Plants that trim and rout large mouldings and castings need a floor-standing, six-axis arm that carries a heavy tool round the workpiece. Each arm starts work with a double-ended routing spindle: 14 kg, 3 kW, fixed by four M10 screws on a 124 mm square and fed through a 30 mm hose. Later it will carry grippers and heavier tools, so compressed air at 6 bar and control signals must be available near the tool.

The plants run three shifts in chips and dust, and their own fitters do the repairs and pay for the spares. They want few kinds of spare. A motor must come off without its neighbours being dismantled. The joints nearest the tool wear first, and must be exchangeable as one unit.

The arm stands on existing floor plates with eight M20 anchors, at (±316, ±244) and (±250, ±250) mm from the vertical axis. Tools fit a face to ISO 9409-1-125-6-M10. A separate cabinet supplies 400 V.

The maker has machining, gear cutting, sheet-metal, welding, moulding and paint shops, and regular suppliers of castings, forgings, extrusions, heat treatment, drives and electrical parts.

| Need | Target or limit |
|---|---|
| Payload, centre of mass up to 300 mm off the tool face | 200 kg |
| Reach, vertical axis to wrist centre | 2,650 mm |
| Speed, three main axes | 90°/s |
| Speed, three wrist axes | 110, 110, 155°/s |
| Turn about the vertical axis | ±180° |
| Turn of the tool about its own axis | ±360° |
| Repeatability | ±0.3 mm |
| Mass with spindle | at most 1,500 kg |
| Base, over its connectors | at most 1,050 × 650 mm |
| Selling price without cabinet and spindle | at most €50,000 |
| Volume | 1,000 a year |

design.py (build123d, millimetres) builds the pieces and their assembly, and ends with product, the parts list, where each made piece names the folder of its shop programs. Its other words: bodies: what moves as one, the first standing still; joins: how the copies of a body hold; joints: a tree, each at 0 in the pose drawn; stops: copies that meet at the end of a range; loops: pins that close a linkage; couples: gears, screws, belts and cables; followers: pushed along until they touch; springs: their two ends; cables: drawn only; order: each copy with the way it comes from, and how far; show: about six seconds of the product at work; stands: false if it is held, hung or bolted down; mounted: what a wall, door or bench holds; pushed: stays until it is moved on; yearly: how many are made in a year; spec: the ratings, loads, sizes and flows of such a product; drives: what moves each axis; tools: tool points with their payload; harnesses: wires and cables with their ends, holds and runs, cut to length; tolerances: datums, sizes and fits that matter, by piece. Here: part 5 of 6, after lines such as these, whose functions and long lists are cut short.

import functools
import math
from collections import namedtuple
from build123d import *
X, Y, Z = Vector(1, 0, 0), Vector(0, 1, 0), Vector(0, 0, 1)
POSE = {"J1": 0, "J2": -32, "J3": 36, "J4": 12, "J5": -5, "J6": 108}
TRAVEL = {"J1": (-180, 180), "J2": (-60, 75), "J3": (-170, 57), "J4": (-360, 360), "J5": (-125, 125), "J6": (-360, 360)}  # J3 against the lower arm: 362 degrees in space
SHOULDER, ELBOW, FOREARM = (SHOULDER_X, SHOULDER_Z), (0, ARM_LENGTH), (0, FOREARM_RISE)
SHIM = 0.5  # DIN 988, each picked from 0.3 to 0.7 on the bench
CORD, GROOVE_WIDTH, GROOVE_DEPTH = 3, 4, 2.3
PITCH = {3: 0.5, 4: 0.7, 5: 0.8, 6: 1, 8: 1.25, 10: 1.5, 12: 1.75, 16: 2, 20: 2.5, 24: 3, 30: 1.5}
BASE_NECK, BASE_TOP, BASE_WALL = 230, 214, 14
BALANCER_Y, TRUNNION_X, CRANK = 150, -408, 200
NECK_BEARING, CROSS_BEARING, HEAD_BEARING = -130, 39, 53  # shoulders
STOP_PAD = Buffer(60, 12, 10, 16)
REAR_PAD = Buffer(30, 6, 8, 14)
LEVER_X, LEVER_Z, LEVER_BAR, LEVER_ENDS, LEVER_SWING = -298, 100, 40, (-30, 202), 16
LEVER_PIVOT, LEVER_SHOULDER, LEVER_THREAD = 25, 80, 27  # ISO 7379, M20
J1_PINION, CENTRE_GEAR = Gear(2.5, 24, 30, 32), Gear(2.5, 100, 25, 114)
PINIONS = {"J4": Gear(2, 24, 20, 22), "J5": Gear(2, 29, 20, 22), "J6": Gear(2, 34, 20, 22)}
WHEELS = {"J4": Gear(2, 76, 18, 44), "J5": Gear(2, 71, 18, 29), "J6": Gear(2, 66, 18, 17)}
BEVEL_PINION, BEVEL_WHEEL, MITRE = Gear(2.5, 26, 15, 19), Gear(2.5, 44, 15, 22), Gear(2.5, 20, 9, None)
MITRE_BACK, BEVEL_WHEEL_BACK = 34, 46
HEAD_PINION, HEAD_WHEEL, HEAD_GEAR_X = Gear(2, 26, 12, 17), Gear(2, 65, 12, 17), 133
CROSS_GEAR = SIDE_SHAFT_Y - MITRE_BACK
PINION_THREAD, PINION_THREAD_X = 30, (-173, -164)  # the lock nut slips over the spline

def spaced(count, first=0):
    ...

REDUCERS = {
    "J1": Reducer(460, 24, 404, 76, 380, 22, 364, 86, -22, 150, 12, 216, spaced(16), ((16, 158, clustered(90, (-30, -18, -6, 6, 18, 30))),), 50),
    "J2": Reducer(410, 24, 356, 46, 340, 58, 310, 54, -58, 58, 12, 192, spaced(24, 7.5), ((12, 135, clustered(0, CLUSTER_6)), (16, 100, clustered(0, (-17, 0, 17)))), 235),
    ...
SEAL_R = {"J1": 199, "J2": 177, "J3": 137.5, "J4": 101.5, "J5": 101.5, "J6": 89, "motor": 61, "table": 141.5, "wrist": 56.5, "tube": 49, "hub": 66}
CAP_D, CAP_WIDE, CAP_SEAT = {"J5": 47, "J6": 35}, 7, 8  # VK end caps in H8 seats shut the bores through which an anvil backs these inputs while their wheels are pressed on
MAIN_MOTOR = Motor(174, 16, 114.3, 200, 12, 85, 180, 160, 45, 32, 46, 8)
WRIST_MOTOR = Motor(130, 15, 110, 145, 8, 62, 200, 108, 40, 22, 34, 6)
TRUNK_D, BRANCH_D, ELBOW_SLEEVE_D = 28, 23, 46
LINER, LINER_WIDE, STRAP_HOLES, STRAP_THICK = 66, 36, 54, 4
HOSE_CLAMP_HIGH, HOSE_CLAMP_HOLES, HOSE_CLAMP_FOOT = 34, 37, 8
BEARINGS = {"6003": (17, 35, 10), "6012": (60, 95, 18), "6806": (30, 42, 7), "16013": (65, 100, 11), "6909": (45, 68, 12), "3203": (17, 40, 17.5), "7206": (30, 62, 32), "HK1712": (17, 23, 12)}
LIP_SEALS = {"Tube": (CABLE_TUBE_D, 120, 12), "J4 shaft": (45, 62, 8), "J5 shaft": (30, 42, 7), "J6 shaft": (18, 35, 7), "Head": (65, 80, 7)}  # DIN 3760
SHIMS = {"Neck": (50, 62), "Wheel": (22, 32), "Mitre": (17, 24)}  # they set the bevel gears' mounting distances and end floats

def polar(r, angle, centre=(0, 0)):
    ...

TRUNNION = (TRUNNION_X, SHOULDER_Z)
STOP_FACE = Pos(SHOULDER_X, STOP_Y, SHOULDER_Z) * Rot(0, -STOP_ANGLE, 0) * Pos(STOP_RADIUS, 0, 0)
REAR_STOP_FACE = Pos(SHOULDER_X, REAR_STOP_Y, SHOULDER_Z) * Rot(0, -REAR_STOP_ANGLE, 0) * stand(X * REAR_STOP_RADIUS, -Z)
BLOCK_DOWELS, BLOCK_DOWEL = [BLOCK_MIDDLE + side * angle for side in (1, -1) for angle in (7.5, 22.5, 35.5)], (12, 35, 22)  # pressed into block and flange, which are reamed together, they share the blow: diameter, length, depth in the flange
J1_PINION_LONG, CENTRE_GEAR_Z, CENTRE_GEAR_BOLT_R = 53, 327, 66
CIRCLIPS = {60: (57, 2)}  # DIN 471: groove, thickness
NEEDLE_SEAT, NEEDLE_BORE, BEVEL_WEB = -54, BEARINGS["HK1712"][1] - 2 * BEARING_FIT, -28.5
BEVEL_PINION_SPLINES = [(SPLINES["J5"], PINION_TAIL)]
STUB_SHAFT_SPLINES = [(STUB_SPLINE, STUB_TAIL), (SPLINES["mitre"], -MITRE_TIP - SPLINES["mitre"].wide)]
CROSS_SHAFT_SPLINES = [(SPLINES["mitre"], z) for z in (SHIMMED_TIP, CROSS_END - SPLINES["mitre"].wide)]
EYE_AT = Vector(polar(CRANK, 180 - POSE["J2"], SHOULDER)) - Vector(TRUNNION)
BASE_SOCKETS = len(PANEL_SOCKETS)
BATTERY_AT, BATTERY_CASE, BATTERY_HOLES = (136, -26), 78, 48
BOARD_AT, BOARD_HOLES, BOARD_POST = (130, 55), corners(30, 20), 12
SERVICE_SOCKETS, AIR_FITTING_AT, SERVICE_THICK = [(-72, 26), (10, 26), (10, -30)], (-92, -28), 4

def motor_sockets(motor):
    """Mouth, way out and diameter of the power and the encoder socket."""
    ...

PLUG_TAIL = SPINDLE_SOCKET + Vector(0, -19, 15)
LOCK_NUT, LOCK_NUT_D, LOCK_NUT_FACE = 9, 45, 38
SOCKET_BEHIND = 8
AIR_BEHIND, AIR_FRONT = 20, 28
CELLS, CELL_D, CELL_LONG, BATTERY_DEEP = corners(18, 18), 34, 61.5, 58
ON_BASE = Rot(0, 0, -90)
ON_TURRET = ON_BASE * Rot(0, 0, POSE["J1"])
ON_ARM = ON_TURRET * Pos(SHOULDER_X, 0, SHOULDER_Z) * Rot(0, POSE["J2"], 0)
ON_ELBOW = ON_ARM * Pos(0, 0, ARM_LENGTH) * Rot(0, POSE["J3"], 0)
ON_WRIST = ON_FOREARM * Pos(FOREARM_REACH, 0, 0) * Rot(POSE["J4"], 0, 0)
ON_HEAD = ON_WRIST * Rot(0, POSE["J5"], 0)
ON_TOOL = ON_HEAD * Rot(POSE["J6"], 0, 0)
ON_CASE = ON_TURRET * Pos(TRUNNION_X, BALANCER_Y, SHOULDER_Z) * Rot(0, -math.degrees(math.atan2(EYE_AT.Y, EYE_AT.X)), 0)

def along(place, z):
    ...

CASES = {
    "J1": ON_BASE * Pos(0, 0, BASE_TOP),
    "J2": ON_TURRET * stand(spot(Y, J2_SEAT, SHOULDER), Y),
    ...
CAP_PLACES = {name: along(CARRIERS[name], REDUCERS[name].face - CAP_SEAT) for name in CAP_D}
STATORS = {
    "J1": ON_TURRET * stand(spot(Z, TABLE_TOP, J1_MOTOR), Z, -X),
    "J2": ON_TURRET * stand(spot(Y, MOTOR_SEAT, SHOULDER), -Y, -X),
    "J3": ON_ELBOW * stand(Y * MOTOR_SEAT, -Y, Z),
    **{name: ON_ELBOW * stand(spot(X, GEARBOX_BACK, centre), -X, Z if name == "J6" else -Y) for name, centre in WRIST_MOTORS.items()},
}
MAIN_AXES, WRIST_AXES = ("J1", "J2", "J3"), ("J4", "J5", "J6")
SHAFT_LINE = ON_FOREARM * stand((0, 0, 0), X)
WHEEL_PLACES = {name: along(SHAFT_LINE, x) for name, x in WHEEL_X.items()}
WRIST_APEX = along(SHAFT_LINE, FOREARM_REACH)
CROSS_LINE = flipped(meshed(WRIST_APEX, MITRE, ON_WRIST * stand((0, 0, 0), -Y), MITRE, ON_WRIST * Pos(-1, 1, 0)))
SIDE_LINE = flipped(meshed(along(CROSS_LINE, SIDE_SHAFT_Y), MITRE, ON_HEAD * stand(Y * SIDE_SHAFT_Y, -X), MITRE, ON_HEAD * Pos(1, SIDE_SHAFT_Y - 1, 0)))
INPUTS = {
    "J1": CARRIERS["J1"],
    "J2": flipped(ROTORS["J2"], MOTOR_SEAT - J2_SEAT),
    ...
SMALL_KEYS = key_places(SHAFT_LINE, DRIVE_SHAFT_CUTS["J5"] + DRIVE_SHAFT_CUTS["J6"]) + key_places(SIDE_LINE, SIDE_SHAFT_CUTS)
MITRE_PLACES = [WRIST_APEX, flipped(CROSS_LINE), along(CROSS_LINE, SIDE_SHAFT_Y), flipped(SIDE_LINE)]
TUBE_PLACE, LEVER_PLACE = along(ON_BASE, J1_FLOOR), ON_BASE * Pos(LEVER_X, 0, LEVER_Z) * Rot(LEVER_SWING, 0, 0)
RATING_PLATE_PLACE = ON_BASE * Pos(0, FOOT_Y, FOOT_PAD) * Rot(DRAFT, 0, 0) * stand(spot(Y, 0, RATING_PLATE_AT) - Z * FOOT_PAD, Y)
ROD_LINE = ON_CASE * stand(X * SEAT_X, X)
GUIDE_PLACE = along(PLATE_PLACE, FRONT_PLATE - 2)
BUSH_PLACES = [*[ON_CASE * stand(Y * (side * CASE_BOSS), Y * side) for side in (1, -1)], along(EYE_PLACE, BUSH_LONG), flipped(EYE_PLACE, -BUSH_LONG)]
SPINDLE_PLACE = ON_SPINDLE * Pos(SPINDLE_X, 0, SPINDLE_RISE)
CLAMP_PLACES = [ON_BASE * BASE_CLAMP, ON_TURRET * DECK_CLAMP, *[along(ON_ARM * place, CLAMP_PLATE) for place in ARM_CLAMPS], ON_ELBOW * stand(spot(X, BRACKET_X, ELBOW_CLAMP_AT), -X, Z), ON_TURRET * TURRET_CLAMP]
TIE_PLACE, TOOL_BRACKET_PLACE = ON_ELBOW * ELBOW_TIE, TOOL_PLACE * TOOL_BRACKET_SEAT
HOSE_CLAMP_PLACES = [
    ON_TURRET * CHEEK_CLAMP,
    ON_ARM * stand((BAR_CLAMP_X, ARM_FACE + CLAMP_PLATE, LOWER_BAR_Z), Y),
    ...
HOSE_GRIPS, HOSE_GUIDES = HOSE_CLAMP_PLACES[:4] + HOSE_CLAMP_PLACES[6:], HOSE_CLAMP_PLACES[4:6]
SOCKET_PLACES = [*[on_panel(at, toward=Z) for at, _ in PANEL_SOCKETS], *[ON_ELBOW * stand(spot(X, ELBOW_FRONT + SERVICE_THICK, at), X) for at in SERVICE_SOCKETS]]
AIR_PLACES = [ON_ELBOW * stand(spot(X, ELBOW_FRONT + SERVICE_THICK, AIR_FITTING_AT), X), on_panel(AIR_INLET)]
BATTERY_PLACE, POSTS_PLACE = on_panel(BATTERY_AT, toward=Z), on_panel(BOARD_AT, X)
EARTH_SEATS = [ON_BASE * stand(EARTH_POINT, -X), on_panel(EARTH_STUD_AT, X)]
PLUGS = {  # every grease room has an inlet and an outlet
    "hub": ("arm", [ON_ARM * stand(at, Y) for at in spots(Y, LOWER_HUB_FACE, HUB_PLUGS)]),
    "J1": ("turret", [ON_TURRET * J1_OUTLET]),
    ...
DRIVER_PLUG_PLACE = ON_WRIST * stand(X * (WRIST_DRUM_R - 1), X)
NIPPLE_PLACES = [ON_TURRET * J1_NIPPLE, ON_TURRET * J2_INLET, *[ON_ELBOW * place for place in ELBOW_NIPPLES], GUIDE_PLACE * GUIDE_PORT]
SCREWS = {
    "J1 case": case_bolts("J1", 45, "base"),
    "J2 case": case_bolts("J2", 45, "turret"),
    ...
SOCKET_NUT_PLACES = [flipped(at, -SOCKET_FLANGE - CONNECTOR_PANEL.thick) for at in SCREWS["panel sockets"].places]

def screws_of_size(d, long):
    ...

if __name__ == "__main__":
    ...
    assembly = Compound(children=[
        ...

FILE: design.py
        *screws_of_size(4, 8),  # Screw M4x8
        *screws_of_size(4, 10),  # Screw M4x10
        *screws_of_size(4, 12),  # Screw M4x12
        *screws_of_size(5, 8),  # Screw M5x8
        *screws_of_size(5, 12),  # Screw M5x12
        *screws_of_size(5, 16),  # Screw M5x16
        *screws_of_size(6, 10),  # Screw M6x10
        *screws_of_size(6, 12),  # Screw M6x12
        *screws_of_size(6, 16),  # Screw M6x16
        *screws_of_size(6, 20),  # Screw M6x20
        *screws_of_size(6, 25),  # Screw M6x25
        *screws_of_size(6, 35),  # Screw M6x35
        *screws_of_size(6, 45),  # Screw M6x45
        *screws_of_size(6, 55),  # Screw M6x55
        *screws_of_size(6, 70),  # Screw M6x70
        *screws_of_size(8, 16),  # Screw M8x16
        *screws_of_size(8, 20),  # Screw M8x20
        *screws_of_size(8, 25),  # Screw M8x25
        *screws_of_size(8, 30),  # Screw M8x30
        *screws_of_size(8, 35),  # Screw M8x35
        *screws_of_size(10, 30),  # Screw M10x30
        *screws_of_size(10, 35),  # Screw M10x35
        *screws_of_size(10, 40),  # Screw M10x40
        *screws_of_size(10, 45),  # Screw M10x45
        *screws_of_size(12, 30),  # Screw M12x30
        *screws_of_size(12, 35),  # Screw M12x35
        *screws_of_size(12, 40),  # Screw M12x40
        *screws_of_size(12, 45),  # Screw M12x45
        *screws_of_size(12, 50),  # Screw M12x50
        *screws_of_size(12, 55),  # Screw M12x55
        *screws_of_size(12, 70),  # Screw M12x70
        *screws_of_size(16, 45),  # Screw M16x45
        *screws_of_size(16, 70),  # Screw M16x70
        *screws_of_size(16, 80),  # Screw M16x80
        *screws_of_size(16, 140),  # Screw M16x140
    ])


# ---------------------------------------------------------------- product

YELLOW, GREY, BLACK = "#f2d21b paint", "#55585c paint", "black paint"
IRON, DUCTILE, LIGHT, GEAR_STEEL, SHEET = "cast iron", "ductile iron", "aluminium A356", "case-hardening steel 16MnCr5", "mild steel S235"


def point(place, at=(0, 0, 0)):
    return [round(v, 4) for v in (place * Pos(*at)).position]


def way(place, direction=Z):
    return [round(v, 7) for v in (place * Pos(*direction)).position - place.position]


def made(material, finish, *names):
    return {name: {"folder": name.lower().replace(" ", "_"), "material": material, "finish": finish} for name in names}


def bought(name, finish, grams, material="steel", **more):
    return {"bought": name, "finish": finish, "material": material, "grams": grams, **more}


def thread(d, at, start, end, male=False):
    return {"male": male, "d": d, "pitch": PITCH[d], "from": [*at, start], "to": [*at, end]}


def reducer_pieces(axis_name, newton_metres, case, carrier, sun):
    unit = REDUCERS[axis_name]
    name = f"cycloidal reducer {newton_metres} N m, {unit.ratio}:1, with main bearings and lip seal"
    taps = [thread(d, polar(r, angle), unit.face, unit.face - 2.2 * d) for d, r, angles in unit.taps for angle in angles]
    top = CENTRE_GEAR_Z - BASE_TOP
    hub = {"threads": [thread(6, polar(CENTRE_GEAR_BOLT_R, angle), top, top - 14) for angle in spaced(6)]} if axis_name == "J1" else {}
    return {
        f"{axis_name} reducer case": bought(name, "blackened steel", case),
        f"{axis_name} reducer carrier": bought(name, "blackened steel", carrier, threads=taps),
        f"{axis_name} reducer input": bought(name, "steel", sun, **hub),
        f"{axis_name} reducer seal": bought(name, "black rubber", round(unit.carrier / 5), "rubber FKM"),
    }


def motor_pieces(kind, motor, name, stator, rotor, brake):
    return {
        f"{kind} motor stator": bought(name, BLACK, stator),
        f"{kind} motor rotor": bought(name, "steel", rotor, threads=[thread(motor.screw, (0, 0), -motor.shaft_end, 24 - motor.shaft_end)]),
        f"{kind} motor brake": bought(name, "steel", brake),
        f"{kind} motor encoder": bought(name, "aluminium", 250, "aluminium"),
        f"{kind} motor cap": bought(name, "#c0281e plastic", 150, "PC"),
    }


SPINDLE = "double-ended routing spindle motor 3 kW 400 V 18000 rpm, ER20"
BATTERY = "battery case for 4 D cells, 6 V, with contacts and lid"
O_RINGS = {"J1": "J1", "J2": "J2", "J3": "J3", "J6": "J6", "Forearm": "J4", "Motor": "motor", "Table": "table", "Wrist": "wrist", "Tube": "tube", "Hub": "hub"}
WASHER_NAMES = {6: "Washer", 10: "Washer M10", 12: "Washer M12"}
BEARING_KINDS = {"3203": "double-row angular contact ball bearing", "7206": "back-to-back pair of angular contact ball bearings"}
BEARING_BUILDS = {"7206": " B-2RS", "16013": " C3"}  # the open one runs in the grease of J6
PIECES = {
    **made(IRON, GREY, "Base"),
    **made(IRON, YELLOW, "Balancer case"),
    **made(DUCTILE, YELLOW, "Turntable", "Turret", "Lower arm", "Balancer plate", "Rod eye", "Wrist body"),
    **made(LIGHT, YELLOW, "Elbow housing", "Forearm", "Wrist head", "Wrist cover", "Side arm"),
    **made(GEAR_STEEL, "steel", "Centre gear", "J1 pinion", *[f"{name} {kind}" for name in WRIST_AXES for kind in ("pinion", "wheel")]),
    **made(GEAR_STEEL, "steel", "Bevel pinion", "Bevel wheel", "Mitre gear", "Head pinion", "Head wheel"),
    **made("steel C45", "steel", "J4 shaft", "J5 shaft", "J6 shaft", "Cross shaft", "Side shaft", "Spring seat"),
    **made("steel C45", "blackened steel", "Tool flange", "Trunnion pin", "Rod pin", "Cable tube"),
    **made("hardened shaft steel", "chrome", "Balancer rod"),
    **made("phosphor bronze", "bronze", "Pivot bush", "Guide bush", "Thrust ring"),
    **made("spring steel", "blackened steel", "Outer spring", "Inner spring"),
    **made("aluminium 7075-T6", YELLOW, "Wrist adapter"),
    **made("aluminium 6061-T6", "aluminium", "Spindle adapter", "Bearing cartridge"),
    **made(SHEET, GREY, "Connector panel"),
    **made(SHEET, YELLOW, "Cable cover", "Cable strap", "Clamp plate", "Cable guide", "Tie bridge", "Motor guard", "Elbow bracket", "Service panel", "Balancer cover"),
    **made(SHEET, BLACK, "Lower hose bar", "Upper hose bar", "Wrist bracket"),
    **made(SHEET, "blackened steel", "Bearing retainer"),
    **made("FR4", "green", "Battery board"),
    **made("steel C45", "steel", "Distance tube"),
    **made("aluminium 6061-T6", "aluminium", "Bearing ring"),
    **made("rubber NBR", "black rubber", "Cover gasket"),
    **made("alloy steel 42CrMo4", "steel", "J5 coupling", "J6 coupling"),
    **made(GEAR_STEEL, "steel", "Stub shaft"),
    **made("phosphor bronze", "bronze", "Tail bush"),
    **made("structural steel S355", "blackened steel", "Stop lever", "Stop block"),
    **made(SHEET, GREY, "Floor plate", "Harness bracket"),
    **made("steel C45", "steel", "Cross spacer"),
    **made("spring steel", "blackened steel", "Core spring"),
    **made("aluminium 3003-H14", "aluminium", "Crush pad"),
    **made(SHEET, BLACK, "Tool bracket"),
    **made("foam", "black foam", "Panel gasket"),
    **reducer_pieces("J1", 4900, 36000, 52000, 9000),
    **reducer_pieces("J2", 5880, 27000, 50000, 950),
    **reducer_pieces("J3", 4900, 15000, 37000, 2400),
    **reducer_pieces("J4", 1470, 8000, 11000, 1200),
    **reducer_pieces("J5", 1470, 6500, 8000, 500),
    **reducer_pieces("J6", 780, 4800, 7500, 300),
    **motor_pieces("Main", MAIN_MOTOR, "AC servo motor 5.5 kW 400 V, 30 N m at 18 A, 4000 rpm, with brake and absolute encoder", 18500, 6000, 3500),
    **motor_pieces("Wrist", WRIST_MOTOR, "AC servo motor 2.7 kW 400 V, 12 N m at 9 A, 4000 rpm, with brake and absolute encoder", 9000, 3200, 1600),
    "Spindle housing": bought(SPINDLE, "#3d3e44 paint", 10500, "aluminium"),
    "Spindle nose": bought(SPINDLE, "aluminium", 350, "aluminium"),
    "Spindle plug": bought(SPINDLE, "black plastic", 60, "PA6"),
    "Spindle shaft": bought(SPINDLE, "chrome", 3300),
    **{f"Bearing {kind} {side}": bought(f"{BEARING_KINDS.get(kind, 'ball bearing')} {kind}{BEARING_BUILDS.get(kind, '-2RS C3')}, {' x '.join(map(str, BEARINGS[kind]))}", "steel", grams / 2)
       for kind, grams in (("6012", 420), ("6909", 130), ("6806", 26), ("6003", 40), ("7206", 400), ("3203", 96), ("16013", 300)) for side in ("inner", "outer")},
    "Needle bearing": bought("needle bearing HK1712", "steel", 12),
    "Steady bush": bought("sintered bronze bush 18 x 22 x 12, ISO 2795", "bronze", 10, "sintered bronze"),
    "Lock nut": bought("self-locking bearing nut KMK 6, M30 x 1.5", "steel", 55, threads=[thread(PINION_THREAD, (0, 0), 0, LOCK_NUT)]),
    **{f"{name} shim": bought(f"shim ring DIN 988 {bore} x {d} x {SHIM}", "steel", round((d * d - bore * bore) / 325, 1)) for name, (bore, d) in SHIMS.items()},
    "Mitre washer": bought("hardened shaft end washer 6.4 x 18", "steel", 4.4),
    "Tube collar": bought("protective end bush for a tube of 90 bore", "black plastic", 33, "PA6"),
    "Lever screw": bought("shoulder screw ISO 7379 25 x 80, M20, class 12.9", "blackened steel", 490, threads=[thread(20, (0, 0), 0, -LEVER_THREAD, True)]),
    "Rating plate": bought("self-adhesive rating plate 74 x 27", "aluminium", 2.7, "aluminium"),
    "Grommet": bought("rubber grommet 32 for a hole of 40", "black rubber", 12, "rubber NBR"),
    **{f"Circlip {d}": bought(f"circlip DIN 471 {d}", "blackened steel", d // 5, "spring steel", flexible=True) for d in CIRCLIPS},
    "Small key": bought("parallel key DIN 6885 A 5 x 5 x 14", "steel", 2.5),

    "Wheel key": bought("parallel key DIN 6885 A 6 x 6 x 14", "steel", 3.6),
    "Large key": bought("parallel key DIN 6885-3 A 8 x 5 x 32", "steel", 9.5),
    "Large end washer": bought("shaft end washer 9 x 41", "steel", 25),
    "Small end washer": bought("shaft end washer 6.6 x 29", "steel", 12),
    **{f"{name} O-ring": {"bought": f"ORING {2 * SEAL_R[key] - CORD:g}x{CORD}", "material": "rubber NBR"} for name, key in O_RINGS.items()},
    **{f"{name} seal": bought(f"lip seal DIN 3760 {bore} x {d} x {wide}", "black rubber", round(d * wide / 24), "rubber NBR") for name, (bore, d, wide) in LIP_SEALS.items()},
    **{f"{name} end cap": bought(f"end cap seal VK {d} x {CAP_WIDE}", "black rubber", round(d * d / 125), "rubber NBR") for name, d in CAP_D.items()},
    "Seat stud": {"bought": "ROD M20x95 class 10.9"},
    "Eye stud": {"bought": "ROD M20x65 class 10.9"},
    "Rod nut": {"bought": "ISO4032 M20x2.5 class 10"},  # proof load 260 kN, and 203 kN for the studs
    "Rod lock nut": {"bought": "ISO4035 M20x2.5 class 05"},
    "Rod wiper": bought("metal-cased rod wiper seal 45 x 55 x 7/10", "black rubber", 14, "rubber NBR"),
    "Earth stud": {"bought": "STUD M6x16"},
    "Earth nut": {"bought": "ISO4032 M6"},
    "Toothed washer": bought("toothed lock washer DIN 6797 A 6.4", "zinc steel", 0.3, "spring steel"),
    "Block dowel": bought("hardened dowel pin ISO 8734 12 m6 x 35", "steel", 31),
    "Socket nut": {"bought": "ISO4032 M4"},
    **{name: {"bought": f"ISO7089 M{d}", **({"finish": "blackened steel"} if d > 6 else {})} for d, name in WASHER_NAMES.items()},
    "Fitting nut": {"bought": "ISO4035 M16"},
    "Deck dowel": {"bought": "ISO2338 12x30"},
    "Bridge dowel": {"bought": "ISO2338 10x20"},
    "Cartridge dowel": {"bought": "ISO2338 6x16"},
    "Tool dowel": {"bought": "ISO2338 10x20"},
    "Grease plug": {"bought": "ISO4026 M10x10", "finish": "blackened steel"},
    "Access plug": {"bought": "ISO4026 M24x20", "finish": "blackened steel"},
    "Grease nipple": bought("grease nipple M10", "zinc steel", 9, threads=[thread(10, (0, 0), 0, -7, True)]),
    **{name: bought(f"rubber buffer {pad.d} x {pad.high} with M{pad.stud} stud", "black rubber", grams, "rubber", threads=[thread(pad.stud, (0, 0), 0, -pad.long, True)])
       for name, pad, grams in (("Stop pad", STOP_PAD, 70), ("Rear stop pad", REAR_PAD, 14))},
    "Cable liner": bought("split rubber clamp insert for 55 conduit", "black rubber", 80, "rubber"),
    "Trunk liner": bought(f"split rubber clamp insert for a {TRUNK_D} bundle", "black rubber", 150, "rubber"),
    "Elbow liner": bought(f"split rubber clamp insert for a {ELBOW_SLEEVE_D} sleeve, with its sponge packing", "black rubber", 110, "rubber"),
    "Hose guide": bought("split conduit guide ring 48", "#3a3b3e plastic", 35, "PA6"),
    "Hose clamp": bought("hinged conduit clamp 30", "#3a3b3e plastic", 70, "PA6"),
    "Main power socket": bought("heavy-duty bulkhead socket size 24B, 12 crimp contacts of 40 A for 1.5 to 6 mm2 and PE, 690 V, with levers and cap", "#6f6c66 paint", 380, "aluminium"),
    "Wrist power socket": bought("heavy-duty bulkhead socket size 24B, 24 crimp contacts of 16 A for 0.5 to 4 mm2 and PE, 500 V, with levers and cap", "#6f6c66 paint", 380, "aluminium"),
    "Large socket": bought("heavy-duty bulkhead socket size 24B, 48 crimp contacts of 5 A for 0.14 to 0.5 mm2, 50 V, with levers and cap", "#6f6c66 paint", 380, "aluminium"),
    "Small socket": bought("heavy-duty bulkhead socket size 6B, 250 V, with levers and cap", "#6f6c66 paint", 160, "aluminium"),
    "Air fitting": bought("bulkhead push-in air fitting M16", "nickel", 45, "brass", threads=[thread(16, (0, 0), 0, -AIR_BEHIND, True)]),
    "Battery case": bought(BATTERY, "black plastic", 160, "ABS", threads=[thread(4, (x, 0), 0, 10) for x in (0, BATTERY_HOLES, -BATTERY_HOLES)]),
    "Battery lid": bought("lid of the battery case", "black plastic", 30, "ABS"),
    "Cell": bought("alkaline cell LR20 1.5 V", "zinc steel", 140),
    "Board post": bought("hexagon spacer M3 x 12", "brass", 2, "brass", threads=[thread(3, (0, 0), 0, BOARD_POST)]),
    **{f"Screw M{screws.d}x{screws.long}": {"bought": f"ISO4762 M{screws.d}x{screws.long}", "finish": "blackened steel"} for screws in SCREWS.values()},
}


def copies(name, *numbers):
    return [f"{name}-{k}" for k in numbers]


def first(*names):
    return [f"{name}-1" for name in names]


def screw_copies(set_name):
    screws, names = SCREWS[set_name], list(SCREWS)
    before = sum(len(SCREWS[name].places) for name in names[:names.index(set_name)] if SCREWS[name][:2] == screws[:2])
    return copies(f"Screw M{screws.d}x{screws.long}", *range(before + 1, before + len(screws.places) + 1))


def washer_copies(set_name):
    d = SCREWS[set_name].d
    sets = [name for name, screws in SCREWS.items() if screws.d == d for _ in screws.washers]
    return [f"{WASHER_NAMES[d]}-{k}" for k, name in enumerate(sets, 1) if name == set_name]


def plug_copies(room):
    rooms = [name for name, (_, places) in PLUGS.items() for _ in places]
    return [f"Grease plug-{k}" for k, name in enumerate(rooms, 1) if name == room]


def motor_part(axis_name, part):
    k = int(axis_name[1])
    return f"Main motor {part}-{k}" if k <= 3 else f"Wrist motor {part}-{k - 3}"


def motor_body(axis_name):
    return [motor_part(axis_name, part) for part in ("stator", "brake", "encoder", "cap")]


def reducer_part(axis_name, *parts):
    return [f"{axis_name} reducer {part}-1" for part in parts]


def inner(kind, k=1):
    return f"Bearing {kind} inner-{k}"


def outer(kind, k=1):
    return f"Bearing {kind} outer-{k}"


SPRINGS = first("Outer spring", "Inner spring", "Core spring")
LINERS = ["Trunk liner-1", *copies("Cable liner", 1, 2, 3), "Elbow liner-1", "Trunk liner-2"]
SOCKETS = first("Main power socket", "Wrist power socket", "Large socket") + copies("Small socket", 1, 2, 3, 4)
SOCKET_NUTS = copies("Socket nut", *range(1, len(SOCKET_NUT_PLACES) + 1))
HOSE_HOLDERS = copies("Hose clamp", 1, 2, 3, 4) + copies("Hose guide", 1, 2) + ["Hose clamp-5"]
STOP_DOWELS = copies("Block dowel", *range(1, len(BLOCK_DOWELS) + 1))


def cable_clamp(*numbers):
    return [LINERS[k - 1] for k in numbers] + copies("Cable strap", *numbers)


BODIES = {
    "base": [*first("Base", "J1 O-ring", "Connector panel", "Battery board", "Battery case", "Battery lid"), *reducer_part("J1", "case", "seal"), *cable_clamp(1),
             *first("Cable tube", "Tube O-ring", "Floor plate", "Harness bracket", "Lever screw", "Rating plate", "Panel gasket", "Earth stud", "Earth nut"), *copies("Tube collar", 1, 2), *copies("Toothed washer", 1, 2),
             *SOCKETS[:BASE_SOCKETS], *SOCKET_NUTS, *copies("Cell", 1, 2, 3, 4), *copies("Board post", 1, 2, 3, 4), "Air fitting-2", "Fitting nut-2"],
    "turret": [*first("Turntable", "Turret", "Table O-ring", "J2 O-ring", "Tube seal", "Stop pad", "Rear stop pad", "Cable guide", "Hose clamp"), *reducer_part("J1", "carrier"),
               *reducer_part("J2", "case", "seal"), *motor_body("J1"), *motor_body("J2"), *cable_clamp(2, 6),
               *[copy for name in ("Motor O-ring", "Deck dowel", "Trunnion pin", "Grease nipple") for copy in copies(name, 1, 2)]],
    "arm": [*first("Lower arm", "Rod pin", "Cable cover", "Lower hose bar", "Upper hose bar"), *reducer_part("J2", "carrier"), *reducer_part("J3", "carrier"), *cable_clamp(3, 4),
            *copies("Clamp plate", 1, 2), *copies("Hose clamp", 2, 3), *copies("Hub O-ring", 1, 2)],
    "elbow": [*first("Elbow housing", "Forearm", "J3 O-ring", "Bearing retainer", "Motor guard", "Elbow bracket", "Service panel", "Air fitting", "Fitting nut", "Grommet"), outer("6012"), "Tie bridge-1", *copies("Crush pad", 1, 2), *STOP_DOWELS,
              *reducer_part("J3", "case", "seal"), *reducer_part("J4", "case", "seal"), *[copy for name in ("J3", *WRIST_AXES) for copy in motor_body(name)], *cable_clamp(5),
              *copies("Motor O-ring", 3, 4, 5, 6), *copies("Forearm O-ring", 1, 3), *copies("Grease nipple", 3, 4), *SOCKETS[BASE_SOCKETS:], "Hose clamp-4", "Hose guide-1", "Stop block-1", *copies("J4 shaft seal", 1, 2)],
    "wrist": [*first("Wrist adapter", "Wrist body", "Wrist O-ring", "Wrist bracket", "Distance tube"), "Forearm O-ring-2", "Hose guide-2", *reducer_part("J4", "carrier"), *reducer_part("J5", "case", "seal"),
              outer("7206"), outer("3203"), inner("16013"), outer("6806", 2), "Wrist O-ring-2", "J5 shaft seal-2", "Access plug-1", *copies("Neck shim", 1, 2)],
    "head": [*first("Wrist head", "Wrist cover", "Cover gasket", "Side arm", "Bearing ring", "Bearing cartridge", "J6 O-ring", "J5 end cap"), *reducer_part("J5", "carrier"), *reducer_part("J6", "case", "seal"),
             outer("16013"), outer("6003"), outer("6003", 2), *copies("Bridge dowel", 1, 2), *copies("Cartridge dowel", 1, 2), "Head seal-1"],
    "tool": [*first("Tool flange", "Tool dowel", "Spindle adapter", "Spindle housing", "Spindle nose", "Spindle plug", "Tool bracket", "J6 end cap"), "Hose clamp-5", *reducer_part("J6", "carrier")],
    "spindle": first("Spindle shaft"),
    "balancer": [*first("Balancer case", "Balancer plate", "Balancer cover", "Guide bush", "Rod wiper"), "Grease nipple-5", *SPRINGS, *copies("Pivot bush", 1, 2)],
    "rod": [*first("Balancer rod", "Spring seat", "Rod eye", "Seat stud", "Eye stud", "Rod nut", "Rod lock nut"), *copies("Pivot bush", 3, 4)],
    "stop lever": ["Stop lever-1"],
    "J1 input": first("J1 reducer input", "Centre gear"),
    "J1 rotor": [motor_part("J1", "rotor"), *first("J1 pinion", "Large end washer")],
    **{f"{name} rotor": [motor_part(name, "rotor"), *reducer_part(name, "input")] for name in ("J2", "J3")},
    **{f"{name} rotor": [motor_part(name, "rotor"), f"{name} pinion-1", f"Small end washer-{k + 1}"] for k, name in enumerate(WRIST_AXES)},
    "J4 shaft": [*first("J4 shaft", "J4 wheel", "J4 reducer input", "Circlip 60", "Large key", "J5 shaft seal"), inner("6012"), outer("6909")],
    "J5 shaft": [*first("J5 shaft", "J5 wheel", "J5 coupling", "Small key", "Steady bush", "J6 shaft seal"), inner("6909"), outer("6806"), inner("6806", 2)],
    "J6 shaft": [*first("J6 shaft", "J6 wheel", "J6 coupling"), "Small key-2", inner("6806")],
    "bevel pinion": [*first("Bevel pinion", "Needle bearing", "Tail bush", "Lock nut"), inner("7206")],
    "stub shaft": [*first("Stub shaft", "Mitre gear", "Mitre washer", "Thrust ring"), *copies("Mitre shim", 1, 5)],
    "J5 input": first("J5 reducer input", "Bevel wheel", "Wheel shim", "Wheel key"),
    "cross shaft": [*first("Cross shaft", "Cross spacer"), "Mitre gear-2", *copies("Mitre washer", 2, 3), *copies("Mitre shim", 2, 3), inner("3203")],
    "cross gear": ["Mitre gear-3"],
    "side shaft": [*first("Side shaft", "Head pinion"), "Mitre gear-4", "Mitre washer-4", "Mitre shim-4", "Small key-3", inner("6003"), inner("6003", 2)],
    "J6 input": first("J6 reducer input", "Head wheel"),
}
for screw_set, members in SCREWS.items():
    BODIES[members.body] += screw_copies(screw_set) + washer_copies(screw_set)
for grease_room, (plugged, _) in PLUGS.items():
    BODIES[plugged] += plug_copies(grease_room)

PRESSED = [
    *[(inner(kind, k), f"{shaft}-1") for kind, k, shaft in (("6012", 1, "J4 wheel"), ("6909", 1, "J5 wheel"), ("6806", 1, "J6 wheel"), ("3203", 1, "Cross shaft"), ("6003", 1, "Side shaft"), ("6003", 2, "Side shaft"))],
    (outer("16013"), "Wrist head-1"),
    *[first(f"{name} wheel", f"{name} shaft") for name in WRIST_AXES],
    *zip(copies("Pivot bush", 1, 2, 3, 4), first("Balancer case", "Balancer case", "Rod eye", "Rod eye")),
    *[(dowel, "Turntable-1") for dowel in copies("Deck dowel", 1, 2)],  # the dowels are m6 in H7 and shut in at both ends; they are drawn at their nominal size
    *[(dowel, "Wrist head-1") for dowel in copies("Bridge dowel", 1, 2) + copies("Cartridge dowel", 1, 2)],
    first("Needle bearing", "Bevel pinion"), first("Tail bush", "Bevel pinion"), first("Bevel wheel", "J5 reducer input"), first("Head pinion", "Side shaft"),
    first("Head wheel", "J6 reducer input"), first("Steady bush", "J5 shaft"), first("Bearing ring", "Wrist head"), first("Tool dowel", "Tool flange"),
    first("Tube seal", "Turntable"), first("J6 shaft seal", "J5 wheel"), first("Head seal", "Wrist head"), *[first(f"{name} end cap", f"{name} reducer carrier") for name in CAP_D],
    *zip(copies("J4 shaft seal", 1, 2) + copies("J5 shaft seal", 1, 2), first("Forearm", "Forearm", "J4 reducer input", "Wrist adapter")),
    *[(bush, "Cable tube-1") for bush in copies("Tube collar", 1, 2)],
    *[(dowel, piece) for dowel in STOP_DOWELS for piece in first("Elbow housing", "Stop block")], first("Rod wiper", "Guide bush"), first("Earth stud", "Connector panel"),
]
BONDED = [  # with retaining compound
    (outer("6909"), "J4 wheel-1"), (outer("6806"), "J5 wheel-1"), (inner("6806", 2), "J5 shaft-1"), (outer("3203"), "Wrist body-1"), (inner("16013"), "Wrist body-1"),
    (outer("6003", 2), "Bearing cartridge-1"), first("J5 coupling", "J5 shaft"), first("J6 coupling", "J6 shaft"),
]


def hinge(name, on, moves, place, direction=Z):
    joint = {"name": name, "type": "hinge", "on": on, "moves": moves, "at": point(place), "axis": way(place, direction)}
    if name not in TRAVEL:
        return joint
    return {**joint, "range": [end - POSE[name] for end in TRAVEL[name]], "after": {other: 0 for other in TRAVEL if other != name}}  # the other drives hold their axes


def spinner(body, on, place, direction=Z):
    return hinge(body, on, body, place, direction)


def rod_drawn(j2):
    """How far the rod is drawn out from where it stands, at this angle of J2."""
    return (Vector(polar(CRANK, 180 - j2, SHOULDER)) - Vector(TRUNNION)).length - EYE_AT.length


JOINTS = [
    hinge("J1", "base", "turret", CASES["J1"]),
    hinge("J2", "turret", "arm", CASES["J2"]),
    hinge("J3", "arm", "elbow", CASES["J3"]),
    hinge("J4", "elbow", "wrist", CASES["J4"]),
    hinge("J5", "wrist", "head", ON_WRIST, Y),
    hinge("J6", "head", "tool", CASES["J6"]),
    spinner("spindle", "tool", SPINDLE_PLACE),
    spinner("balancer", "turret", ON_CASE, Y),
    {"name": "rod", "type": "slide", "on": "balancer", "moves": "rod", "at": point(GUIDE_PLACE), "axis": way(ROD_LINE), "range": [rod_drawn(0), rod_drawn(TRAVEL["J2"][1])]},
    {**spinner("stop lever", "base", LEVER_PLACE, X), "range": [-2 * LEVER_SWING, 0]},
    spinner("J1 input", "turret", INPUTS["J1"]),
    spinner("J1 rotor", "turret", STATORS["J1"]),
    spinner("J2 rotor", "turret", STATORS["J2"], -Z),
    *[spinner(f"{name} rotor", "elbow", STATORS[name], -Z) for name in ("J3", *WRIST_AXES)],
    spinner("J4 shaft", "elbow", WHEEL_PLACES["J4"]),
    spinner("J5 shaft", "elbow", WHEEL_PLACES["J4"]),
    spinner("J6 shaft", "elbow", WHEEL_PLACES["J5"]),
    spinner("bevel pinion", "wrist", along(WRIST_APEX, NECK_BEARING)),
    spinner("stub shaft", "wrist", along(WRIST_APEX, NEEDLE_SEAT)),
    spinner("J5 input", "wrist", INPUTS["J5"], -Z),
    spinner("cross shaft", "wrist", along(CROSS_LINE, CROSS_BEARING)),
    spinner("cross gear", "head", along(CROSS_LINE, CROSS_GEAR)),  # it is splined on the cross shaft; only its angle counts from the head
    spinner("side shaft", "head", along(SIDE_LINE, MITRE_BACK)),
    spinner("J6 input", "head", INPUTS["J6"]),
]


def reduced(follows, axis_name, sense=1):
    return {"follows": follows, "drive": axis_name, "ratio": sense * REDUCERS[axis_name].ratio, "between": reducer_part(axis_name, "input", "carrier"), "unit": True}


def geared(follows, drive, ratio, *between):
    return {"follows": follows, "drive": drive, "ratio": ratio, "between": list(between)}


COUPLES = [
    reduced("J1 input", "J1", -1), reduced("J2 rotor", "J2"), reduced("J3 rotor", "J3", -1), reduced("J4 shaft", "J4"), reduced("J5 input", "J5"), reduced("J6 input", "J6"),
    geared("J1 rotor", "J1 input", -CENTRE_GEAR.teeth / J1_PINION.teeth, "J1 pinion-1", "Centre gear-1"),
    geared("bevel pinion", "J5 input", -BEVEL_WHEEL.teeth / BEVEL_PINION.teeth, "Bevel pinion-1", "Bevel wheel-1"),
    geared("side shaft", "J6 input", -HEAD_WHEEL.teeth / HEAD_PINION.teeth, "Head pinion-1", "Head wheel-1"),
    geared("cross gear", "side shaft", 1, "Mitre gear-3", "Mitre gear-4"),
    geared("stub shaft", "cross shaft", 1, "Mitre gear-1", "Mitre gear-2"),
    *[geared(f"{n} rotor", f"{n} shaft", -WHEELS[n].teeth / PINIONS[n].teeth, f"{n} pinion-1", f"{n} wheel-1") for n in WRIST_AXES],
]
SPLINED = [
    ("cross gear", "cross shaft", CROSS_LINE, *CROSS_SHAFT_SPLINES[1]), ("J6 shaft", "stub shaft", WRIST_APEX, *STUB_SHAFT_SPLINES[0]), ("J5 shaft", "bevel pinion", WRIST_APEX, *BEVEL_PINION_SPLINES[0]),
]


def drive(axis_name, rated, speed, **more):
    return {"joint": axis_name, "by": [motor_part(axis_name, "stator"), motor_part(axis_name, "rotor")], "rated": rated, "peak": 2.5 * rated, "speed": speed, "brake": True, **more}


# The balancer takes up to 6500 N m off J2. With 200 kg at the flange, 5070 N m at most are left for its drive, and 5660 with the load 300 off it; its motor gives 5990 after 15 % of gear losses.
DRIVES = [  # each is the lesser of what the reducer bears and the motor gives through it; the motor of J6 turns with J4 as well as J5
    drive("J1", 4900, 90), drive("J2", 5880, 90), drive("J3", 4900, 90), drive("J4", 1470, 110), drive("J5", 1470, 110, **{"with": "J4"}), drive("J6", 780, 155, **{"with": "J5"}),
    {"joint": "spindle", "by": first("Spindle housing", "Spindle shaft"), "rated": 1.6, "peak": 2.4, "speed": 108000},
]

# ---------------------------------------------------------------- wiring
# The controller stands in a cabinet of its own, with the six servo amplifiers, the spindle inverter and the stop button, whose contactors cut all of them.
# Rails: 3 x 400 V from the amplifiers, 18 A to each of J1 to J3: main power socket, 4 mm2 cores. 9 A to each of J4 to J6, and 90 V, 0.6 A from the brake outputs to each brake: wrist power socket.
#        5 V, 0.3 A and the serial pairs of each encoder: signal socket, encoder cables. 6 V from four D cells keeps their counts, with 0.15 mA each at rest and 1 mA if turned: battery board, signal socket.
#        24 V, 1 A and the tool's inputs and outputs: service socket in the base to the sockets on the elbow. 3 x 400 V, 6 A from the inverter: spindle hose.
#        Earth: a core of the phases' size, on a like contact, to each motor and to the spindle; from the PE terminals of the two power sockets, 4 mm2 to the base and to the panel.
#        Air at 6 bar for tools: from the fitting in the base to the one on the elbow.
# The harness hangs free as one loose bundle between its clamps in the base and on the turret. If only the 0.47 m along J1 twist, that is 385 degrees a metre:
# the motors' single cores bear 1100 and more, and the thin screened signal cables 415 and more.

POWER_CORES, BRAKE_CORES = (("U", "brown"), ("V", "black"), ("W", "grey"), ("PE", "green-yellow")), (("BK+", "white"), ("BK-", "blue"))
ENCODER_CORES = (("SD+", "green", 0.02), ("SD-", "yellow", 0.02), ("RQ+", "grey", 0.02), ("RQ-", "pink", 0.02), ("5V", "red", 0.3), ("0V", "blue", 0.3))
TOOL_CORES = (("24V", "red 0.25 mm2", 1), ("0V", "blue 0.25 mm2", 1), ("RI1", "white", 0.02), ("RI2", "brown", 0.02), ("RO1", "green", 0.2), ("RO2", "yellow", 0.2))
AXES = MAIN_AXES + WRIST_AXES
ARM_CONDUIT, ARM_SLEEVE, HOSE_CONDUIT = "conduit 41", "sleeve 45", "conduit 22"


def lead(place, *places):
    return [point(place, at) for at in places]


def socket_end(k, pins, keyed):
    place = SOCKET_PLACES[k - 1]
    return {"on": SOCKETS[k - 1], "by": pins, "at": point(place, Z * -SOCKET_BEHIND), "out": way(place, -Z), "row": way(place, X), "keyed": keyed}


def motor_ends(axis_name):
    place, ends = STATORS[axis_name], {}
    for kind, plug, (at, out, _) in zip(("motor", "encoder"), ("M23 6", "M12 8"), motor_sockets(MAIN_MOTOR if axis_name in MAIN_AXES else WRIST_MOTOR)):
        ends[f"{axis_name} {kind}"] = {"on": motor_part(axis_name, "stator"), "by": plug, "at": point(place, at), "out": way(place, out), "keyed": f"insert turned to position {axis_name[1]}"}
    return ends


def motor_runs(hold, axis_name, lengths, *points):
    return [{"via": [hold, long, *points, f"{axis_name} {kind}"], "cover": "sleeve"} for kind, long in zip(("motor", "encoder"), lengths)]


def motor_wires(k, axis_name):
    socket, size, amps = ("power", 4, 18) if axis_name in MAIN_AXES else ("wrist power", 1.5, 9)
    cores = [(net, f"{socket}.{4 * (k % 3) + pin}", size, colour, amps * (net != "PE")) for pin, (net, colour) in enumerate(POWER_CORES, 1)]
    cores += [(net, f"wrist power.{12 + 2 * k + pin}", 0.5, colour, 0.6) for pin, (net, colour) in enumerate(BRAKE_CORES, 1)]
    return [[f"{axis_name}_{net}", start, f"{axis_name} motor.{pin}", f"{mm2} mm2 {colour} PTFE flex 600 V", load] for pin, (net, start, mm2, colour, load) in enumerate(cores, 1)]


def encoder_cables(k, axis_name):
    """One screened star quad for the data, and one for the supplies."""
    cores = [*[(f"{axis_name}_{net}", *rest) for net, *rest in ENCODER_CORES], (f"BAT{k + 1}", "white", 0.001), ("GND", "brown", 0.001)]
    signal = [[net, str(8 * k + pin), str(pin), *rest] for pin, (net, *rest) in enumerate(cores, 1)]
    return [{"kind": f"{kind} screened PTFE robot cable, twisted", "d": d, "from": "signal", "to": f"{axis_name} encoder", "cores": quad} for kind, d, quad in (("4x0.14", 4.1, signal[:4]), ("4x0.25", 4.5, signal[4:]))]


def liner_hold(k):
    return {"by": LINERS[k - 1], "at": point(CLAMP_PLACES[k - 1], Z * LINER / 2), "along": way(CLAMP_PLACES[k - 1], Y)}


def through_guide(k):
    return lead(HOSE_CLAMP_PLACES[k + 3], *[(0, side * 30, HOSE_CLAMP_HIGH) for side in (1, -1)])


ARM_HARNESS = {
    "name": "Arm",
    "after": "@clamp 5",
    "ends": {
        "power": {**socket_end(1, "heavy-duty 13", "coding pins A"), "amps": 40},
        "wrist power": {**socket_end(2, "heavy-duty 25", "coding pins B"), "amps": 16},
        "signal": {**socket_end(3, "heavy-duty 48", "coding pins C"), "amps": 5},
        "service": {**socket_end(4, "heavy-duty 24", "coding pins D"), "amps": 5},
        **{name: {"on": on, "by": "ring M6", "at": point(seat), "out": way(ON_BASE, Y), "row": way(seat)} for name, on, seat in zip(("earth", "panel earth"), first("Base", "Earth stud"), EARTH_SEATS)},
        **{f"tool {k}": socket_end(k + BASE_SOCKETS, "M12 8", f"key {k}") for k in (1, 2, 3)},
        **{name: end for axis_name in AXES for name, end in motor_ends(axis_name).items()},
        **{name: {"on": f"Air fitting-{k + 1}", "by": "fitting", "at": point(AIR_PLACES[k], Z * -AIR_BEHIND), "out": way(AIR_PLACES[k], -Z)} for k, name in enumerate(("air out", "air in"))},
        "back-up": {"board": "Battery board-1", "ref": "J2"},
    },
    "holds": {
        **{name: liner_hold(k) for k, name in enumerate(("base", "deck", "arm foot", "arm head", "elbow", "turret"), 1)},
        "elbow tie": {"tie": "Tie bridge-1", "at": point(TIE_PLACE, Z * (10 + BRANCH_D / 2)), "along": way(TIE_PLACE, X)},
    },
    "runs": [
        *[{"via": [name, long, "base"], "cover": "ties"} for name, long in (("power", 295), ("wrist power", 295), ("signal", 345), ("service", 315))],
        ["air in", 390, "base"],
        ["power", 148, "earth"],
        ["wrist power", 148, "panel earth"],
        {"via": ["back-up", 150, "signal"], "cover": "sleeve"},
        ["base", 720, *lead(ON_BASE, (-140, -90, 66), (-40, -30, 66), (0, 0, 170), (0, 0, 380)), "turret"],
        *motor_runs("turret", "J1", (640, 650), *lead(ON_TURRET, (10, -45, 700), (-200, -90, 690), (-270, -140, 610))),
        *motor_runs("turret", "J2", (420, 410), *lead(ON_TURRET, (30, -40, 700), (0, -140, 720))),
        {"via": ["turret", 420, *lead(ON_TURRET, (35, 45, 628), (35, 88, 570), (40, 100, 480)), "deck"], "cover": "ties"},
        {"via": ["deck", 700, *lead(ON_TURRET, (165, 335, 540), (200, 330, 780)), "arm foot"], "cover": ARM_CONDUIT},
        {"via": ["arm foot", 567, *lead(ON_ARM, (32, 304, 480), (30, 304, 675)), "arm head"], "cover": ARM_CONDUIT},
        {"via": ["arm head", 810, *lead(ON_ARM, (-43, 322, 965), (-95, 320, 1124), (-90, 320, 1269), (60, 330, 1300)), "elbow"], "cover": ARM_SLEEVE},
        *motor_runs("elbow", "J6", (360, 330), *lead(ON_ELBOW, (245, 120, 368), (180, 85, 396))),
        {"via": ["elbow", 385, *lead(ON_ELBOW, (200, 90, 385)), "elbow tie"], "cover": "braid"},
        *motor_runs("elbow tie", "J5", (265, 285), *lead(ON_ELBOW, (170, -185, 340))),
        *motor_runs("elbow tie", "J4", (385, 360), *lead(ON_ELBOW, (190, -180, 280))),
        *motor_runs("elbow tie", "J3", (395, 435), *lead(ON_ELBOW, (90, -205, 350))),
        *[["elbow tie", long, *lead(ON_ELBOW, (215, -185, 250), (215, -185, 100), (215, -126, 60)), end] for end, long in (("tool 1", 550), ("tool 2", 610), ("tool 3", 635), ("air out", 640))],
    ],
    "wires": [
        ["PE", "power.13", "earth.1", "4 mm2 green-yellow"],
        ["PE", "wrist power.25", "panel earth.1", "4 mm2 green-yellow"],
        *[wire for k, axis_name in enumerate(AXES) for wire in motor_wires(k, axis_name)],
        *[wire for k in range(6) for wire in ([f"BAT{k + 1}", f"back-up.{2 * k + 1}", f"signal.{8 * k + 7}", "AWG24 red", 0.001], ["GND", f"back-up.{2 * k + 2}", f"signal.{8 * k + 8}", "AWG24 black", 0.001])],
    ],
    "cables": [
        {"kind": "black PU hose 8x6", "d": 8, "from": "air in", "to": "air out"},
        *[cable for k, axis_name in enumerate(AXES) for cable in encoder_cables(k, axis_name)],
        *[{"kind": "6x0.14 screened PTFE robot cable", "d": 4.8, "from": "service", "to": f"tool {k + 1}",
           "cores": [[f"EE{k + 1}_{net}", str(6 * k + pin), str(pin), *rest] for pin, (net, *rest) in enumerate(TOOL_CORES, 1)]} for k in range(3)],
    ],
}
BATTERY_HARNESS = {
    "name": "Battery",
    "after": "Battery board-1",
    "ends": {"cells": {"on": "Battery case-1", "by": "lead", "at": point(BATTERY_PLACE, (24, 0, -BATTERY_DEEP)), "out": way(BATTERY_PLACE, -Z)}, "board": {"board": "Battery board-1", "ref": "J1"}},
    "runs": [{"via": ["cells", 105, "board"], "cover": "twisted"}],
    "wires": [["+6V", "cells.1", "board.1", "AWG24 red", 0.006], ["GND", "cells.2", "board.2", "AWG24 black", 0.006]],
}
HOSE_TAIL, SLEEVE_MOUTH = ON_TURRET * Pos(-54, 365, 335) * Rot(0, 75, 0), ON_TURRET * Pos(10, 365, 255) * Rot(0, 35, 0)
# The conduit ends in the clamp on the tool, and the cable goes on to its plug in a slack bow. The 2.1 m before that clamp bear 400 degrees of twist:
# while this tool is fitted, the controller keeps the sum of J4 and J6 within 360 degrees each way.
SPINDLE_HARNESS = {
    "name": "Spindle",
    "ends": {
        "cabinet": {"by": "open", "body": "turret", "at": point(HOSE_TAIL), "out": way(HOSE_TAIL, -X)},
        "spindle": {"on": "Spindle housing-1", "drawn": "Spindle plug-1", "by": "M23 6", "at": point(SPINDLE_PLACE, PLUG_TAIL), "out": way(SPINDLE_PLACE)},
    },
    "holds": {f"clamp {k}": {"by": f"Hose clamp-{k}", "at": point(place, Z * HOSE_CLAMP_HIGH), "along": way(place, Y)} for k, place in enumerate(HOSE_GRIPS, 1)},
    "runs": [
        *[{"via": via, "cover": HOSE_CONDUIT} for via in (
            ["cabinet", 105, "clamp 1"],
            ["clamp 1", 1000, *lead(ON_BASE, (41, 375, 560), (130, 385, 640), (90, 335, 850)), "clamp 2"],
            ["clamp 2", 512, "clamp 3"],
            ["clamp 3", 1540, *lead(ON_BASE, (-565, 340, 1535), (-715, 390, 1720), (-625, 355, 1915), (-410, 240, 1980), (-180, 90, 1965)), "clamp 4"],
            ["clamp 4", 2100, *lead(ON_ELBOW, (385, 20, 440), (430, 30, 515), (490, 90, 535), (530, 140, 475), (520, 120, 395), (535, 40, 355)), *through_guide(1),
             *lead(ON_ELBOW, (760, -45, 345), (815, -105, 410), (890, -75, 465), (925, 10, 440), (880, 75, 375), (890, 130, 295)), *through_guide(2),
             *lead(ON_ELBOW, (1150, 160, 320), (1250, 110, 385), (1350, 10, 400), (1440, -65, 375)), "clamp 5"],
        )],
        ["clamp 5", 124, "spindle"],
    ],
    "cables": [{"kind": "6x1.5 screened robot cable 600 V", "d": 10, "from": "cabinet", "to": "spindle",
                "cores": [[net, str(pin), str(pin), colour, amps] for pin, (net, colour, amps) in enumerate(
                    (("U", "brown", 6), ("V", "black", 6), ("W", "grey", 6), ("PE", "green-yellow", 0), ("PTC+", "white", 0.01), ("PTC-", "blue", 0.01)), 1)]}],
}
# Under its first clamp the spindle's hose hangs free, outside the J1 stop and its fender and above the tunnel; 2.25 m of it are left free for J1
HANGING_HOSE = {
    "d": 29, "finish": "black plastic", "through": [["turret", point(place), way(place, X)] for place in (HOSE_TAIL, SLEEVE_MOUTH)],
}
FLOOR_WAY = [(200, 365, 229), (390, 365, 205), (470, 385, 120), (420, 420, 30), (200, 475, 21), (-233, 555, 21), (-890, 630, 21)]
FLOOR_SLEEVE = {  # the cloth sleeve in which the spindle's hose trails over the floor to the cabinet; the hose in it is not drawn
    "d": 40, "finish": "#f0a028 plastic",
    "through": [["turret", point(SLEEVE_MOUTH, X * -20), way(SLEEVE_MOUTH, X)], *[
        ["base", point(ON_BASE, at), way(ON_BASE, (Vector(after) - Vector(before)).normalized())]
        for before, at, after in zip([(10, 365, 255), *FLOOR_WAY], FLOOR_WAY, [*FLOOR_WAY[1:], FLOOR_WAY[-1]])
    ]],
}
TOOL_AIR_END = ON_ELBOW * Pos(445, AIR_FITTING_AT[0], 163)
TOOL_AIR = {
    "name": "Tool air",
    "ends": {
        "outlet": {"on": "Air fitting-1", "by": "fitting", "at": point(AIR_PLACES[0], Z * AIR_FRONT), "out": way(AIR_PLACES[0])},
        "tool": {"by": "open", "body": "elbow", "at": point(TOOL_AIR_END), "out": way(TOOL_AIR_END, -Z)},
    },
    "runs": [["outlet", 265, *lead(ON_ELBOW, (365, -92, -12), (413, -92, 33), (436, -92, 94)), "tool"]],
    "cables": [{"kind": "black PU hose 6x4", "d": 6, "from": "outlet", "to": "tool"}],
}
HARNESSES = [ARM_HARNESS, BATTERY_HARNESS, SPINDLE_HARNESS, TOOL_AIR]


def put(names, place=None, direction=Z, travel=60, **more):
    names = [names] if isinstance(names, str) else list(names)
    return {"put": names, **({"from": way(place, direction), "travel": travel} if place else {}), **more}


def tighten(set_name):
    screws = SCREWS[set_name]
    return put(screw_copies(set_name), screws.places[0], Z, screws.long + 5)


def fit_washers(set_name):
    return put(washer_copies(set_name), SCREWS[set_name].places[0], Z, 15)


def fit_plugs(*rooms):
    return [put(plug, place, Z, 15) for room in rooms for plug, place in zip(plug_copies(room), PLUGS[room][1])]


def in_thirds(step):
    """A ring of screws or washers round a neck, a third at a time."""
    third = len(step["put"]) // 3
    return [{**step, "put": step["put"][k * third:(k + 1) * third]} for k in range(3)]


def group(name, *steps):
    return {"group": name, "steps": list(steps)}


def bearing(kind, k=1):
    return [inner(kind, k), outer(kind, k)]


def whole_reducer(axis_name):
    return reducer_part(axis_name, "case", "carrier", "input", "seal")


def fit_key(k):
    return put(f"Small key-{k}", SMALL_KEYS[k - 1], Z, 8)


def fit_reducer(axis_name, o_ring, what=None):
    return [put(o_ring, CASES[axis_name]), put(what or whole_reducer(axis_name), CASES[axis_name], Z, 300), tighten(f"{axis_name} case")]


def fit_motor(axis_name, washer=None):
    motor, place, steps = [*motor_body(axis_name), motor_part(axis_name, "rotor")], STATORS[axis_name], []
    if washer:
        steps = [group(f"{axis_name} drive", put(motor), put(f"{axis_name} pinion-1", place, -Z), put(washer, place, -Z), tighten(f"{axis_name} pinion"))]
        motor = f"@{axis_name} drive"
    return [*steps, put(f"Motor O-ring-{axis_name[1]}", place), put(motor, place, Z, 150), tighten(f"{axis_name} motor")]


def fit_cable_clamp(k, *onward):
    place = CLAMP_PLACES[k - 1]
    return [group(f"clamp {k}", put(LINERS[k - 1]), put(f"Cable strap-{k}", place, Z, 70)), put(f"@clamp {k}", path=[way(place, Z * 20), *onward]), tighten(f"strap {k}")]


def fit_hose_clamp(k):
    return [put(HOSE_HOLDERS[k - 1], HOSE_CLAMP_PLACES[k - 1]), fit_washers(f"hose clamp {k}"), tighten(f"hose clamp {k}")]


def into_drum(name, line, travel):
    """In through the open side of the wrist's drum, and then along its shaft."""
    return put(name, path=[way(line, Z * travel), way(ON_WRIST, Y * -120)])

def fix_mitre(k):
    return [put(f"Mitre washer-{k}", MITRE_PLACES[k - 1], Z, 150), tighten(f"mitre {k}")]


WRIST_STEPS = [  # all that is pressed is pressed on the bench; inside the body, every piece slips into its place
    group("pinion", put("Bevel pinion-1"), put("Needle bearing-1", SHAFT_LINE), put("Tail bush-1", SHAFT_LINE, -Z)),
    group("stub", put("Stub shaft-1"), put("Mitre shim-5", SHAFT_LINE, Z, 190)),
    group("cross", put("Cross shaft-1"), put(bearing("3203"), CROSS_LINE), put("Mitre shim-2", CROSS_LINE, -Z), put("Cross spacer-1", CROSS_LINE, -Z)),
    group("J5 unit", put(whole_reducer("J5")), put("Wheel shim-1", ON_WRIST, Y), put("Wheel key-1", INPUTS["J5"], X, 10), put("Bevel wheel-1", ON_WRIST, Y), put("J5 end cap-1", CAP_PLACES["J5"])),
    group("J6 unit", put(whole_reducer("J6")), put("Head wheel-1", ON_HEAD, -X), put("J6 end cap-1", CAP_PLACES["J6"])),
    group(
        "side", put("Side shaft-1"), put(bearing("6003"), SIDE_LINE, -Z), put(bearing("6003", 2), SIDE_LINE), fit_key(3),
        put("Mitre shim-4", SIDE_LINE, -Z), put("Mitre gear-4", SIDE_LINE, -Z), *fix_mitre(4),
    ),
    group("cartridge", put("Bearing cartridge-1"), put("@side", SIDE_LINE, -Z, 130), tighten("bearing stop"), put("Head pinion-1", SIDE_LINE)),
    group(
        "head", put("Wrist head-1"), put("Head seal-1", ON_HEAD, Y, 90), put(bearing("16013"), ON_HEAD, Y, 90), put("Bearing ring-1", ON_HEAD, Y, 90),
        put(copies("Cartridge dowel", 1, 2), ON_HEAD, Y, 70),
    ),
    group(
        "wrist", put("Wrist body-1"), put("Neck shim-1", ON_WRIST, -X, 220), put(bearing("7206"), ON_WRIST, -X, 220), into_drum("@pinion", WRIST_APEX, 114),
        put("Lock nut-1", ON_WRIST, -X, 200), put("Distance tube-1", ON_WRIST, -X, 200), put("@stub", ON_WRIST, -X, 320),
        *[into_drum(name, WRIST_APEX, 30) for name in first("Thrust ring", "Mitre shim", "Mitre gear")], *fix_mitre(1), into_drum("Mitre gear-2", WRIST_APEX, 30),
        put("@cross", ON_WRIST, Y), *fix_mitre(2), put("Access plug-1", DRIVER_PLUG_PLACE, Z, 30), *fit_reducer("J5", "Forearm O-ring-2", "@J5 unit"),
        put("@head", path=[way(ON_HEAD, Y * 28.5), way(ON_HEAD, X * 260)]), put("Mitre shim-3", ON_WRIST, Y, 80), put("Mitre gear-3", ON_WRIST, Y, 80), *fix_mitre(3),
        put(copies("Bridge dowel", 1, 2), ON_HEAD, -Y), put("Side arm-1", ON_HEAD, -Y), fit_washers("J5 carrier"), tighten("J5 carrier"), fit_washers("side arm"), tighten("side arm"),
        put("@cartridge", ON_HEAD, Y, 80), fit_washers("cartridge"), tighten("cartridge"), *fit_reducer("J6", "J6 O-ring-1", "@J6 unit"),
        put("Cover gasket-1", ON_HEAD, Y), put("Wrist cover-1", ON_HEAD, Y), tighten("wrist cover"), *fit_plugs("J5", "J6"),
        put("Tool flange-1", ON_TOOL, X), tighten("J6 carrier"), put("Tool dowel-1", ON_TOOL, X),
    ),
]
FOREARM_STEPS = [  # each shaft stands out of the forearm's front, in plain view, when the next piece goes over it
    group(
        "J4 line", put("J4 shaft-1"), put("Large key-1", SHAFT_LINE, X, 10), put("J4 wheel-1", SHAFT_LINE, -Z),
        put("Bearing retainer-1", SHAFT_LINE, Z, 620), put(bearing("6012"), SHAFT_LINE, Z, 620), put("Circlip 60-1", SHAFT_LINE, Z, 620),
    ),
    group("J5 line", put("J5 shaft-1"), put("Steady bush-1", SHAFT_LINE), fit_key(1), put("J5 wheel-1", SHAFT_LINE, -Z), put("J6 shaft seal-1", SHAFT_LINE, -Z), put(bearing("6909"), SHAFT_LINE, Z, 820)),
    group("J6 line", put("J6 shaft-1"), fit_key(2), put("J6 wheel-1", SHAFT_LINE, -Z), put(bearing("6806"), SHAFT_LINE, Z, 860)),
    group("adapter", put("Wrist adapter-1"), put(["J5 shaft seal-2", "Wrist O-ring-2"], SHAFT_LINE, -Z)),
    group(
        "forearm", put("Forearm-1"), put("J4 shaft seal-1", SHAFT_LINE, -Z), put("J4 shaft seal-2", SHAFT_LINE), put("@J4 line", SHAFT_LINE, -Z, 620), tighten("retainer"),
        *fit_reducer("J4", "Forearm O-ring-1"), put("@J5 line", SHAFT_LINE, -Z, 820), put("J5 shaft seal-1", SHAFT_LINE, Z, 150), put("@adapter", SHAFT_LINE, Z, 150), tighten("J4 carrier"),
        put(bearing("6806", 2), SHAFT_LINE, Z, 120), put("@J6 line", SHAFT_LINE, -Z, 860), put("J6 coupling-1", SHAFT_LINE), put("J5 coupling-1", SHAFT_LINE, Z, 100), *fit_plugs("J4"),
        put(["Wrist O-ring-1", "Neck shim-2"], SHAFT_LINE, Z, 180), put("@wrist", SHAFT_LINE, Z, 180), *in_thirds(tighten("wrist")),
    ),
]
BALANCER_STEPS = [  # a press shuts the plate against the springs, and the jacking bolts hold the seat until the rod is pinned; the springs are drawn at their fitted length
    group("rod", put("Balancer rod-1"), put("Seat stud-1", ROD_LINE, -Z), put("Eye stud-1", ROD_LINE), put("Spring seat-1", ROD_LINE, -Z, 70), put("Rod nut-1", ROD_LINE, -Z), put("Rod lock nut-1", ROD_LINE, -Z)),
    group("guide", put("Guide bush-1"), put("Rod wiper-1", ROD_LINE), put("Grease nipple-5", NIPPLE_PLACES[4])),
    group("eye", put("Rod eye-1"), put("Pivot bush-3", BUSH_PLACES[2]), put("Pivot bush-4", BUSH_PLACES[3])),
    group(
        "balancer", put("Balancer case-1"), put("Pivot bush-1", BUSH_PLACES[0]), put("Pivot bush-2", BUSH_PLACES[1]), put("@rod", ROD_LINE, Z, 500),
        *[put(spring, ROD_LINE, Z, 600) for spring in SPRINGS], put("Balancer plate-1", ROD_LINE, Z, 180), tighten("balancer plate"),
        put("@guide", ROD_LINE, Z, 260), tighten("guide bush"), put("@eye", ROD_LINE),
    ),
]
PANEL_STEPS = [
    group(
        "panel", put("Connector panel-1"), put("Earth stud-1", ON_BASE, -X), put("Panel gasket-1", ON_BASE, X, 110), put(SOCKETS[:BASE_SOCKETS], ON_BASE, -X), tighten("panel sockets"), put(SOCKET_NUTS, ON_BASE, X, 10), put("Battery case-1", ON_BASE, -X, 80), tighten("battery case"),
        put(copies("Board post", 1, 2, 3, 4), ON_BASE, X), tighten("board posts"), put("Battery board-1", ON_BASE, X), tighten("board"),
        put("Air fitting-2", ON_BASE, -X), put("Fitting nut-2", ON_BASE, X), put("Toothed washer-2", ON_BASE, X, 20), put("Earth nut-1", ON_BASE, X, 20),
    ),
    group("services", put("Service panel-1"), put([*SOCKETS[BASE_SOCKETS:], "Air fitting-1"], ON_ELBOW, X), tighten("service sockets"), put("Fitting nut-1", ON_ELBOW, -X)),
]
ORDER = [
    put("Base-1"), put("Floor plate-1", ON_BASE, -Z), tighten("floor plate"), put("Rating plate-1", RATING_PLATE_PLACE), *fit_plugs("J1 drain"),
    put("Stop lever-1", LEVER_PLACE, Z, 160), put("Lever screw-1", ON_BASE, -X, 340),
    group("tube", put("Cable tube-1"), put("Tube O-ring-1", ON_BASE, -Z), put("Tube collar-1", ON_BASE, -Z), put("Tube collar-2", ON_BASE)),
    put("@tube", ON_BASE), tighten("cable tube"),
    group("J1 unit", put(whole_reducer("J1")), put("Centre gear-1", ON_BASE), tighten("centre gear")),
    *fit_reducer("J1", "J1 O-ring-1", "@J1 unit"),
    group("table", put("Turntable-1"), put("Table O-ring-1", ON_TURRET, -Z), put(copies("Deck dowel", 1, 2), ON_TURRET), put("Grease nipple-1", ON_TURRET)),
    put("@table", ON_TURRET, Z, 150), tighten("J1 carrier"), put("Tube seal-1", ON_TURRET), *fit_plugs("J1"),
    put("Turret-1", ON_TURRET), tighten("turret"), tighten("toe"), put("Stop pad-1", ON_TURRET * STOP_FACE, Z, 25), put("Rear stop pad-1", ON_TURRET * REAR_STOP_FACE, Z, 25),
    put("Grease nipple-2", NIPPLE_PLACES[1]), *fit_plugs("drum"), *fit_motor("J1", "Large end washer-1"),
    group("arm", put("Lower arm-1"), put(copies("Hub O-ring", 1, 2), ON_ARM, -Y), *fit_plugs("J3")),
    *fit_reducer("J2", "J2 O-ring-1"), put("@arm", ON_ARM, Y, 300), tighten("J2 carrier M16"), tighten("J2 carrier M12"), *fit_plugs("hub"), *fit_motor("J2"),
